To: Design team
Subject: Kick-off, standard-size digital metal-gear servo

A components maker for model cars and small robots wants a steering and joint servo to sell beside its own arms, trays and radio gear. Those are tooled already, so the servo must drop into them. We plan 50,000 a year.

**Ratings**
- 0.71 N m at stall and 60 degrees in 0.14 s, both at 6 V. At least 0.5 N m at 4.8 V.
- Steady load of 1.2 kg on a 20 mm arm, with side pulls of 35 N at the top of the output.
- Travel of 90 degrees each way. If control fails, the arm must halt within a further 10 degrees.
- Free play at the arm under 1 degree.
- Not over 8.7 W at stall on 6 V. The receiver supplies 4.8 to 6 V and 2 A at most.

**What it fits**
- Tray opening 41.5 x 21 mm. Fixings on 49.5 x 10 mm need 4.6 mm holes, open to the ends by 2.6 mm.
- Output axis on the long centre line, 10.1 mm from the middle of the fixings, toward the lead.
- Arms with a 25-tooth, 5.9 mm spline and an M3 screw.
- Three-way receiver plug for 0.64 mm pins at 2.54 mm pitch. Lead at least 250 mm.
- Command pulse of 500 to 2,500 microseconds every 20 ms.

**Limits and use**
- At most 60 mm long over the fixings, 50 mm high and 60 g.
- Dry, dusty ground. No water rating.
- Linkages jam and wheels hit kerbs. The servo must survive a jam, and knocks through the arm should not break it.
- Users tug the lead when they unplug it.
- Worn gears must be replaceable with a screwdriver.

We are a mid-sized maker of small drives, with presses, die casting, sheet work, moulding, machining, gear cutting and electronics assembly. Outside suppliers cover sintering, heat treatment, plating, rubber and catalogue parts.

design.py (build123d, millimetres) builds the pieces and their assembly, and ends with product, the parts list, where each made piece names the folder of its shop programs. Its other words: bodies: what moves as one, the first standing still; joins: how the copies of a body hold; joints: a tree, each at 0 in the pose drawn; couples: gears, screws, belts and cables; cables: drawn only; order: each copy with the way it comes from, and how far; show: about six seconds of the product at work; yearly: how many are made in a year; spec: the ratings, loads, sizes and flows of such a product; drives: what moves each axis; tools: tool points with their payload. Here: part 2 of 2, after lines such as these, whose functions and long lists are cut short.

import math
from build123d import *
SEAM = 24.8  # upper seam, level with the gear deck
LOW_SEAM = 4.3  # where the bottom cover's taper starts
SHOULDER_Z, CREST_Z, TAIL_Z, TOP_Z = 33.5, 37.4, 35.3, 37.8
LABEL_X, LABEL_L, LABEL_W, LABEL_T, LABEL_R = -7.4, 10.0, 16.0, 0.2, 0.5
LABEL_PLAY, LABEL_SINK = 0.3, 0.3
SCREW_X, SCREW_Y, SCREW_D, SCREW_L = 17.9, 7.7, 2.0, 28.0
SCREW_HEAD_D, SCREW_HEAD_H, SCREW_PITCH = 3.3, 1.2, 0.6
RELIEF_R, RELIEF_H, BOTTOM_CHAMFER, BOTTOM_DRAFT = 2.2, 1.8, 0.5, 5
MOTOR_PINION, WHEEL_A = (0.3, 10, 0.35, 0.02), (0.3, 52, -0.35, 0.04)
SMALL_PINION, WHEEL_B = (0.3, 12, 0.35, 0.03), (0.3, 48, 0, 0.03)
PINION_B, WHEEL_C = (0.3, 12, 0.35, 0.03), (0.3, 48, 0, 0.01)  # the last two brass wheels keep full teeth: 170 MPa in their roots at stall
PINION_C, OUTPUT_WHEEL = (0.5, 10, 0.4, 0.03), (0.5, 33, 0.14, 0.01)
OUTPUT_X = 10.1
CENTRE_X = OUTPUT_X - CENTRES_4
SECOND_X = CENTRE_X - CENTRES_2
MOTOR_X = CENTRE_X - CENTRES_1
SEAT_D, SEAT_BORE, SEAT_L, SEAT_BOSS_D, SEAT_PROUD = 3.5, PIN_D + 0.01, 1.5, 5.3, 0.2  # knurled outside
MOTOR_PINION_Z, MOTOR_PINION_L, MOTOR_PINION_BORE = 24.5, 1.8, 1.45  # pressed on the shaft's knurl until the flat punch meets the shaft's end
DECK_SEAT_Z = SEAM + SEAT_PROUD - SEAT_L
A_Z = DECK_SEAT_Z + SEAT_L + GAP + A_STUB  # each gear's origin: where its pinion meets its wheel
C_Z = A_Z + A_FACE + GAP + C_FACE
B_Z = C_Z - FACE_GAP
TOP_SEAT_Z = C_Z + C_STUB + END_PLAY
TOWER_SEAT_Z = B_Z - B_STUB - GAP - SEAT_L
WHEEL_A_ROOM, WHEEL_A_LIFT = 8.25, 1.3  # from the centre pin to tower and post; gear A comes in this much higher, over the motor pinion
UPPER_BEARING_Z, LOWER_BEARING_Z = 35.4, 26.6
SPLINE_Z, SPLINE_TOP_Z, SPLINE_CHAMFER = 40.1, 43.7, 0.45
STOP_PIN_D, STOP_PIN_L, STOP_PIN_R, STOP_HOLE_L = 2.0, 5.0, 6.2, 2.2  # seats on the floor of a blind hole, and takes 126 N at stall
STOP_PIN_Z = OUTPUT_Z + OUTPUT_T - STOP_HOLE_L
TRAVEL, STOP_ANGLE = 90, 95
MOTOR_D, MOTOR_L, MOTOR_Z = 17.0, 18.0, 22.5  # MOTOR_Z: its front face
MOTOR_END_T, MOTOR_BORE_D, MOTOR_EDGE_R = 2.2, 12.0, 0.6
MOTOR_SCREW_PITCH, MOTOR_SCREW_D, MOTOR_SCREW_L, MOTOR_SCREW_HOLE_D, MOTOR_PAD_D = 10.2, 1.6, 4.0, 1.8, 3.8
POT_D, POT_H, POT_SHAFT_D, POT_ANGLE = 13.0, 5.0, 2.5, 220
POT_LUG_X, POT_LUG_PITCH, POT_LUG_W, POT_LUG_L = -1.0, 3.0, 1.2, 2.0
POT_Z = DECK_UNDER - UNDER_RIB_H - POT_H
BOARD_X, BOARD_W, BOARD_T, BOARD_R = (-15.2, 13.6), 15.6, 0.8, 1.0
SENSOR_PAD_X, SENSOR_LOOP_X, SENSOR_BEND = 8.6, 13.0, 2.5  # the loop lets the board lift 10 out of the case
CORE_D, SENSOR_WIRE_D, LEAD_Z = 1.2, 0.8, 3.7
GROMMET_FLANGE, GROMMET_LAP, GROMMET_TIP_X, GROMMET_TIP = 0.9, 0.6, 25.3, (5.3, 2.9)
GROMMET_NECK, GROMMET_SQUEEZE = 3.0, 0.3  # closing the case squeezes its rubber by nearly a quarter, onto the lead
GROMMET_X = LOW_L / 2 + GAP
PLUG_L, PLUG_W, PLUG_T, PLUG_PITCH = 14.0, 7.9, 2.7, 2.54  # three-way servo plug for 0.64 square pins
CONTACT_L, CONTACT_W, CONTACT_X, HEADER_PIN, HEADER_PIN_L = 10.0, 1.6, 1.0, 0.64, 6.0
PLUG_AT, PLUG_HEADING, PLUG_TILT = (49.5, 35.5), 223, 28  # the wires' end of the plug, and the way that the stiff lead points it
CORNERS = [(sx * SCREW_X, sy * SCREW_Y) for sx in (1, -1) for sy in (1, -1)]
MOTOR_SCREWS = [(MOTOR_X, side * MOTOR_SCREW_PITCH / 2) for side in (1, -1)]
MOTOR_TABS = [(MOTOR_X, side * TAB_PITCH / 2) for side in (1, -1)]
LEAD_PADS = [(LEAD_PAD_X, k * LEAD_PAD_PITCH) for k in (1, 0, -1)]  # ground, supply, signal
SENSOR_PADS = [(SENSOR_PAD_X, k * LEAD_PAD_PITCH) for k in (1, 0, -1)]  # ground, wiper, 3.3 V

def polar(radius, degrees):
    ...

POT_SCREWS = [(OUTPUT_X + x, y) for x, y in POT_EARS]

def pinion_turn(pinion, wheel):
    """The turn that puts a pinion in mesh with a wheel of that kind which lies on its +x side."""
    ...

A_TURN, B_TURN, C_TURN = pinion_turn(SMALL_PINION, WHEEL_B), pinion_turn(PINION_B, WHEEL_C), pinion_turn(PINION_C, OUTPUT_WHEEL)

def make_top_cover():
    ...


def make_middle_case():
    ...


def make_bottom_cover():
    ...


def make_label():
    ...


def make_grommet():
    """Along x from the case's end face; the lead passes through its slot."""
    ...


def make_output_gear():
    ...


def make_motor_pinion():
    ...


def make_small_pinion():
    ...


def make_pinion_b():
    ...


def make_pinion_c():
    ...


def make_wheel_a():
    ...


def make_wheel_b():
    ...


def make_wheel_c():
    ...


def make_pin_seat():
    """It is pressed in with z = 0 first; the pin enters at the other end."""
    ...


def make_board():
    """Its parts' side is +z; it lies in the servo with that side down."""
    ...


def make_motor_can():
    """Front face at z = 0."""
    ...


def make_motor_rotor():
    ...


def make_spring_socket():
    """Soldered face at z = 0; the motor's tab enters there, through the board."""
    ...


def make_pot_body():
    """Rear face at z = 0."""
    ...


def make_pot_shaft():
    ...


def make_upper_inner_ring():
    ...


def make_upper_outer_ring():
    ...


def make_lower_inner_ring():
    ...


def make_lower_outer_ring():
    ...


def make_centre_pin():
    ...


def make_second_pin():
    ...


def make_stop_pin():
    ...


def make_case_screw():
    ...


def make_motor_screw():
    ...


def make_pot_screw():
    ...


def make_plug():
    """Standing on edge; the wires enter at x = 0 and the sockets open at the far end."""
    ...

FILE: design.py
def make_contact():
    with BuildPart() as contact:
        Box(CONTACT_L, CONTACT_W, CONTACT_W, align=(Align.MIN, Align.CENTER, Align.CENTER))
        with Locations((CONTACT_L, 0, 0)):
            Box(HEADER_PIN_L, HEADER_PIN, HEADER_PIN, align=(Align.MAX, Align.CENTER, Align.CENTER), mode=Mode.SUBTRACT)
    return contact.part


def gear_place(x, z, turn=0, flipped=False):
    return Location((x, 0, z), (0, 0, turn)) * Rot(180 * flipped, 0, 0)


PLUG_PLACE = Location((*PLUG_AT, polar(PLUG_W / 2, PLUG_TILT)[0]), (0, 0, PLUG_HEADING)) * Rot(0, -PLUG_TILT, 0)
CONTACT_PLACES = [PLUG_PLACE * Pos(PLUG_L - CONTACT_X - CONTACT_L, 0, k * PLUG_PITCH) for k in (1, 0, -1)]

if __name__ == "__main__":
    pin_seat, contact, spring_socket = make_pin_seat(), make_contact(), make_spring_socket()
    case_screw, motor_screw, pot_screw = make_case_screw(), make_motor_screw(), make_pot_screw()
    assembly = Compound(children=[
        Location() * make_middle_case(),  # Middle case-1
        Location() * make_top_cover(),  # Top cover-1
        Location() * make_bottom_cover(),  # Bottom cover-1
        Location((LABEL_X, 0, TOP_Z - LABEL_SINK)) * make_label(),  # Label-1
        Location((GROMMET_X, 0, LEAD_Z)) * make_grommet(),  # Grommet-1
        *[Location((x, y, RELIEF_H), (180, 0, 0)) * case_screw for x, y in CORNERS],  # Case screw
        Location((OUTPUT_X, 0, LOWER_BEARING_Z)) * make_output_gear(),  # Output gear-1
        Location((OUTPUT_X + STOP_PIN_R, 0, STOP_PIN_Z)) * make_stop_pin(),  # Stop pin-1
        Location((OUTPUT_X, 0, UPPER_BEARING_Z)) * make_upper_inner_ring(),  # Upper bearing inner ring-1
        Location((OUTPUT_X, 0, UPPER_BEARING_Z)) * make_upper_outer_ring(),  # Upper bearing outer ring-1
        Location((OUTPUT_X, 0, LOWER_BEARING_Z)) * make_lower_inner_ring(),  # Lower bearing inner ring-1
        Location((OUTPUT_X, 0, LOWER_BEARING_Z)) * make_lower_outer_ring(),  # Lower bearing outer ring-1
        gear_place(CENTRE_X, C_Z) * make_wheel_c(),  # Wheel C-1
        gear_place(CENTRE_X, C_Z, C_TURN, flipped=True) * make_pinion_c(),  # Pinion C-1
        gear_place(SECOND_X, B_Z) * make_wheel_b(),  # Wheel B-1
        gear_place(CENTRE_X, A_Z) * make_wheel_a(),  # Wheel A-1
        gear_place(CENTRE_X, A_Z, A_TURN) * make_small_pinion(),  # Small pinion-1
        gear_place(SECOND_X, B_Z, B_TURN) * make_pinion_b(),  # Pinion B-1
        gear_place(MOTOR_X, MOTOR_PINION_Z, pinion_turn(MOTOR_PINION, WHEEL_A)) * make_motor_pinion(),  # Motor pinion-1
        Location((CENTRE_X, 0, DECK_SEAT_Z)) * make_centre_pin(),  # Centre pin-1
        Location((SECOND_X, 0, TOWER_SEAT_Z)) * make_second_pin(),  # Second pin-1
        Location((CENTRE_X, 0, DECK_SEAT_Z)) * pin_seat,  # Pin seat-1
        Location((CENTRE_X, 0, TOP_SEAT_Z + SEAT_L), (180, 0, 0)) * pin_seat,  # Pin seat-2
        Location((SECOND_X, 0, TOP_SEAT_Z + SEAT_L), (180, 0, 0)) * pin_seat,  # Pin seat-3
        Location((SECOND_X, 0, TOWER_SEAT_Z)) * pin_seat,  # Pin seat-4
        Location((MOTOR_X, 0, MOTOR_Z)) * make_motor_can(),  # Motor can-1
        Location((MOTOR_X, 0, MOTOR_Z)) * make_motor_rotor(),  # Motor rotor-1
        *[Location((x, y, SEAM)) * motor_screw for x, y in MOTOR_SCREWS],  # Motor screw
        Location((OUTPUT_X, 0, POT_Z)) * make_pot_body(),  # Potentiometer-1
        Location((OUTPUT_X, 0, POT_Z)) * make_pot_shaft(),  # Potentiometer shaft-1
        *[Location((x, y, POT_Z), (180, 0, 0)) * pot_screw for x, y in POT_SCREWS],  # Potentiometer screw
        Location((0, 0, LOW_SEAM), (180, 0, 0)) * make_board(),  # Control board-1
        *[Location((x, y, LOW_SEAM - BOARD_T)) * spring_socket for x, y in MOTOR_TABS],  # Spring socket
        PLUG_PLACE * make_plug(),  # Plug-1
        *[place * contact for place in CONTACT_PLACES],  # Plug contact
    ])

# The lead's middle line from the grommet to the plug: x, y, z, and the ribbon's twist from flat to on edge
LEAD_PATH = [(31, 1, 5, 40), (38, 4, 7, 65), (46, 7, 10, 70), (54, 11, 13, 75), (63, 14, 16, 80), (71, 16, 18, 85), (80, 18, 19, 90), (87, 21.5, 20, 90),
             (92, 28, 19.5, 90), (90, 35, 17, 90), (81, 38, 13, 90), (72, 38, 10, 90), (64, 37.5, 7, 90), (56, 33.5, 3, 90), (52, 28, 2, 90), (56, 23, 2, 90),
             (64, 21.5, 2, 90), (77, 19, 2, 90), (90, 12.5, 2, 90), (104, 9, 2, 90), (114, 13, 2, 90), (119.5, 24, 2, 90), (112, 35, 2, 90), (97, 41.5, 2, 90),
             (80, 45, 2, 90), (67, 44, 2.5, 90), (57, 41, 2.8, 90)]


def lead_core(k):
    """One core, from its pad through the grommet to its contact: k = 1 ground, 0 supply, -1 signal."""
    contact_end = CONTACT_PLACES[1 - k].position
    plug_way = PLUG_PLACE.x_axis.direction
    pad_x, pad_y = LEAD_PADS[1 - k]
    way = [((pad_x, pad_y, LOW_SEAM - BOARD_T - CORE_D / 2), (1, 0, 0)),
           ((GROMMET_X - GROMMET_NECK - GROMMET_FLANGE, k * CORE_D, LEAD_Z), (1, 0, 0)),
           ((GROMMET_TIP_X, k * CORE_D, LEAD_Z), (1, 0, 0))]
    spots = [Vector(GROMMET_TIP_X, 0, LEAD_Z), *(Vector(row[:3]) for row in LEAD_PATH), PLUG_PLACE.position]
    for before, spot, after, row in zip(spots, spots[1:], spots[2:], LEAD_PATH):
        along = ((spot - before).normalized() + (after - spot).normalized()).normalized()
        flat = Vector(0, 0, 1).cross(along).normalized()
        across = flat * math.cos(math.radians(row[3])) + along.cross(flat) * math.sin(math.radians(row[3]))
        way.append((spot + across * k * CORE_D, along))
    way += [(contact_end - plug_way * (PLUG_L - CONTACT_X - CONTACT_L), plug_way), (contact_end, plug_way)]
    return [["case", [round(v, 2) for v in at], [round(v, 3) for v in along]] for at, along in way]


def sensor_wire(k):
    pad_x, pad_y = SENSOR_PADS[1 - k]
    lug = (OUTPUT_X + POT_LUG_X, k * POT_LUG_PITCH, POT_Z - POT_LUG_L)
    low, high = LOW_SEAM + SENSOR_BEND, lug[2] - SENSOR_BEND
    way = [((pad_x, pad_y, LOW_SEAM), (0, 0, 1)), ((pad_x + SENSOR_BEND, pad_y, low), (1, 0, 0)), ((SENSOR_LOOP_X, pad_y, low), (1, 0, 0)),
           ((SENSOR_LOOP_X + (high - low) / 2, (pad_y + lug[1]) / 2, (low + high) / 2), (0, 0, 1)),
           ((SENSOR_LOOP_X, lug[1], high), (-1, 0, 0)), ((lug[0] + SENSOR_BEND, lug[1], high), (-1, 0, 0)), (lug, (0, 0, 1))]
    return [["case", list(at), list(along)] for at, along in way]


def hinge(name, body, x, z):
    return {"name": name, "type": "hinge", "on": "case", "moves": body, "at": [x, 0, z], "axis": [0, 0, 1]}


def mesh(follows, drive, pinion, wheel, *between):
    return {"follows": follows, "drive": drive, "ratio": -wheel[1] / pinion[1], "between": list(between)}


def put(*copies, way=(0, 0, 1), travel=20):
    return {"put": list(copies), "from": list(way), "travel": travel}


BELOW = (0, 0, -1)
CASE_PLASTIC = {"material": "PA6-GF30", "finish": "#1c1c1e plastic"}
BRASS = {"material": "brass C360", "finish": "brass"}
PINION_STEEL = {"material": "case-hardening steel 16MnCr5", "finish": "steel"}
MOTOR = {"bought": "brushed DC motor 17 x 18, 6 V 1.45 A stall, 20000 rpm, 3.7 mNm, knurled shaft", "material": "steel", "finish": "zinc steel"}
POT = {"bought": f"servo potentiometer 13 mm, 5 kOhm linear, {POT_ANGLE} degrees, split flat shaft"}
BALL_BEARING = {"bought": "ball bearing MR106ZZ 6x10x3", "material": "bearing steel 100Cr6", "finish": "steel"}
HARD_PIN = {"material": "bearing steel 100Cr6", "finish": "steel"}

product = {
    "name": "Standard digital metal-gear servo",
    "yearly": 50000,
    "pieces": {
        "Top cover": {"folder": "top_cover", **CASE_PLASTIC},
        "Middle case": {"folder": "middle_case", **CASE_PLASTIC},
        "Bottom cover": {"folder": "bottom_cover", **CASE_PLASTIC, "material": "PA6"},
        "Label": {"folder": "label", "material": "PET", "finish": "white plastic"},
        "Grommet": {"folder": "grommet", "material": "rubber NBR", "finish": "black rubber"},
        "Output gear": {"folder": "output_gear", **BRASS},
        "Wheel A": {"folder": "wheel_a", **BRASS},
        "Wheel B": {"folder": "wheel_b", **BRASS},
        "Wheel C": {"folder": "wheel_c", **BRASS},
        "Motor pinion": {"folder": "motor_pinion", **BRASS},
        "Small pinion": {"folder": "small_pinion", **PINION_STEEL},
        "Pinion B": {"folder": "pinion_b", **PINION_STEEL},
        "Pinion C": {"folder": "pinion_c", **PINION_STEEL},
        "Pin seat": {"folder": "pin_seat", **BRASS},
        "Control board": {"folder": "control_board", "material": "FR4", "finish": "green"},
        "Motor can": {**MOTOR, "grams": 11, "threads": [
            {"male": False, "d": MOTOR_SCREW_D, "pitch": 0.35, "from": [0, y, 0], "to": [0, y, -MOTOR_END_T]} for _, y in MOTOR_SCREWS]},
        "Motor rotor": {**MOTOR, "finish": "copper", "grams": 4},
        "Potentiometer": {**POT, "material": "PBT-GF30", "finish": "#1f4f8f plastic", "grams": 0.9},
        "Potentiometer shaft": {**POT, "material": "brass C360", "finish": "brass", "grams": 0.5},
        "Upper bearing inner ring": {**BALL_BEARING, "grams": 0.25},
        "Upper bearing outer ring": {**BALL_BEARING, "grams": 0.45},
        "Lower bearing inner ring": {**BALL_BEARING, "grams": 0.25},
        "Lower bearing outer ring": {**BALL_BEARING, "grams": 0.45},
        "Centre pin": {"bought": "hardened and ground gear pin 2x13, length +0/-0.1", **HARD_PIN},
        "Second pin": {"bought": "hardened and ground gear pin 2x7.9, length +0/-0.1", **HARD_PIN},
        "Stop pin": {"bought": "half-length grooved pin 2x5", "material": "steel", "finish": "steel"},
        "Case screw": {"bought": "thread-forming screw for plastics 2x28, small cross-recessed pan head", "material": "steel", "finish": "zinc steel", "threads": [
            {"male": True, "d": SCREW_D, "pitch": -SCREW_PITCH, "from": [0, 0, 0], "to": [0, 0, -SCREW_L]}]},
        "Motor screw": {"bought": "ISO7045 M1.6x4"},
        "Potentiometer screw": {"bought": "TAPPING 1.7x5"},
        "Spring socket": {"bought": "surface-mounted spring socket for a flat tab 1.5 x 0.3, entered through the board, 3 A, tinned", "material": "phosphor bronze", "finish": "steel", "grams": 0.05},
        "Plug": {"bought": "servo plug, 3 ways at 2.54, 3 A, keyed", "material": "PA6", "finish": "black plastic", "grams": 0.25},
        "Plug contact": {"bought": "servo plug, 3 ways at 2.54, 3 A, keyed", "material": "phosphor bronze", "finish": "gold", "grams": 0.06},
    },
    "bodies": {
        "case": ["Middle case-1"],
        "output": ["Output gear-1", "Stop pin-1", "Upper bearing inner ring-1", "Lower bearing outer ring-1", "Potentiometer shaft-1"],
        "gear C": ["Wheel C-1", "Pinion C-1"],
        "gear B": ["Wheel B-1", "Pinion B-1"],
        "gear A": ["Wheel A-1", "Small pinion-1"],
        "rotor": ["Motor rotor-1", "Motor pinion-1"],
    },
    "joins": [
        ["Small pinion-1", "Wheel A-1", "press"],
        ["Pinion B-1", "Wheel B-1", "press"],
        ["Pinion C-1", "Wheel C-1", "press"],
        ["Motor rotor-1", "Motor pinion-1", "press"],
        ["Stop pin-1", "Output gear-1", "press"],
        ["Lower bearing outer ring-1", "Output gear-1", "press"],
        ["Upper bearing outer ring-1", "Top cover-1", "press"],
        ["Pin seat-1", "Middle case-1", "press"],
        ["Pin seat-2", "Top cover-1", "press"],
        ["Pin seat-3", "Top cover-1", "press"],
        ["Pin seat-4", "Middle case-1", "press"],
        ["Spring socket-1", "Control board-1", "solder"],
        ["Spring socket-2", "Control board-1", "solder"],
        ["Spring socket-1", "Motor can-1", "press"],
        ["Spring socket-2", "Motor can-1", "press"],
        ["Label-1", "Top cover-1", "glue"],
    ],
    # The case-hardened pinions run on their hardened pins in the same grease as the four meshes; the pins lie shut in between their seats.
    # The output's range is the controller's; the stop pin meets the top cover 5 degrees beyond each end.
    "joints": [
        {**hinge("output", "output", OUTPUT_X, UPPER_BEARING_Z), "range": [-TRAVEL, TRAVEL]},
        hinge("gear C", "gear C", CENTRE_X, C_Z),
        hinge("gear B", "gear B", SECOND_X, B_Z),
        hinge("gear A", "gear A", CENTRE_X, A_Z),
        hinge("rotor", "rotor", MOTOR_X, MOTOR_Z),
    ],
    "couples": [
        mesh("gear C", "output", PINION_C, OUTPUT_WHEEL, "Pinion C-1", "Output gear-1"),
        mesh("gear B", "gear C", PINION_B, WHEEL_C, "Pinion B-1", "Wheel C-1"),
        mesh("gear A", "gear B", SMALL_PINION, WHEEL_B, "Small pinion-1", "Wheel B-1"),
        mesh("rotor", "gear A", MOTOR_PINION, WHEEL_A, "Motor pinion-1", "Wheel A-1"),
    ],
    "drives": [{"joint": "output", "by": ["Motor can-1", "Motor rotor-1"], "rated": 0.24, "peak": 0.71, "speed": 429, "brake": False}],
    "tools": [{"on": "Output gear-1", "at": [OUTPUT_X, 0, SPLINE_TOP_Z], "payload_kg": 1.2}],  # the rated torque on a 20 mm arm
    # Rails: 4.8 to 6 V, 2 A from the receiver by the red and brown cores to J1; 3.3 V, 10 mA from regulator U2 for controller U1 and the sensor.
    # Motor: 1.4 A at stall from the H-bridge Q1 to Q4 (4 A or more), its tabs in the spring sockets M1 and M2. The bridge is interlocked, and brakes by shorting the motor;
    # U1 holds the current to 1.75 A when the motor is reversed at speed.
    # Potentiometer: three wires to J2, the wiper to U1's converter. Command pulse: the orange core to J1, through R1 to U1.
    # U1's program cuts a blocked motor back to the rated torque after 2 s, and stops it if the wiper or the pulse is lost.
    # It slows the motor by a full short, which keeps the supply from being pumped over C1's 10 V.
    # No holding brake, fan, fuse or stop button: the host stops the servo by cutting the supply.
    "cables": [
        *[{"d": CORE_D, "finish": colour, "through": lead_core(k)} for k, colour in ((1, "#4a2a20 plastic"), (0, "#d81e1e plastic"), (-1, "#f07a28 plastic"))],
        *[{"d": SENSOR_WIRE_D, "finish": colour, "through": sensor_wire(k)} for k, colour in ((1, "#4a2a20 plastic"), (0, "#2050c8 plastic"), (-1, "#d81e1e plastic"))],
    ],
    "order": [
        {"put": ["Middle case-1"]},
        put("Pin seat-1", "Pin seat-4"),
        # The underside first; all of it is fast before the case is stood upright for the loose gears and pins
        {"group": "motor", "steps": [{"put": ["Motor can-1", "Motor rotor-1"]}, put("Motor pinion-1")]},
        put("@motor", way=BELOW, travel=30),
        put("Motor screw-1", "Motor screw-2"),
        put("Potentiometer-1", "Potentiometer shaft-1", way=BELOW, travel=35),
        put("Potentiometer screw-1", "Potentiometer screw-2", way=BELOW, travel=25),
        {"group": "board", "steps": [{"put": ["Control board-1"]}, put("Spring socket-1", "Spring socket-2", way=BELOW)]},
        put("@board", way=BELOW),
        put("Grommet-1", way=BELOW),
        put("Plug-1", *[f"Plug contact-{n}" for n in range(1, 4)]),
        {"group": "gear A", "steps": [{"put": ["Wheel A-1"]}, put("Small pinion-1")]},
        {"put": ["@gear A"], "path": [[0, 0, WHEEL_A_LIFT], [0, -25, 0]]},
        put("Centre pin-1", "Second pin-1"),
        {"group": "gear B", "steps": [{"put": ["Wheel B-1"]}, put("Pinion B-1")]},
        put("@gear B"),
        {"group": "output", "steps": [{"put": ["Output gear-1"]}, put("Stop pin-1"), put("Lower bearing inner ring-1", "Lower bearing outer ring-1", way=BELOW)]},
        put("@output"),
        {"group": "gear C", "steps": [{"put": ["Wheel C-1"]}, put("Pinion C-1", way=BELOW)]},
        put("@gear C"),
        {"group": "top", "steps": [{"put": ["Top cover-1"]}, put("Pin seat-2", "Pin seat-3", way=BELOW), put("Upper bearing inner ring-1", "Upper bearing outer ring-1", way=BELOW)]},
        put("@top", travel=25),
        # Held shut in a nest, the servo gets its program and centre trim through TP1, and is run through its travel
        put("Bottom cover-1", way=BELOW),
        put(*[f"Case screw-{n}" for n in range(1, 5)], way=BELOW, travel=35),
        put("Label-1"),
    ],
    "show": [
        {"move": {"output": TRAVEL}, "seconds": 1.2},
        {"move": {"output": -TRAVEL}, "seconds": 2},
        {"move": {"output": TRAVEL / 2}, "seconds": 1.4},
        {"move": {"output": -TRAVEL / 3}, "seconds": 0.8},
        {"move": {"output": 0}, "seconds": 0.6},
    ],
    "spec": {"grams": 54, "volts": 6, "watts": 8.7, "mates": [["Output gear-1", "M3"]],
             "loads": [{"joint": "output", "newton_metres": 0.78}, {"on": "Output gear-1", "newtons": 35, "way": [0, 1, 0], "at": [OUTPUT_X, 0, SPLINE_TOP_Z]}]},
}
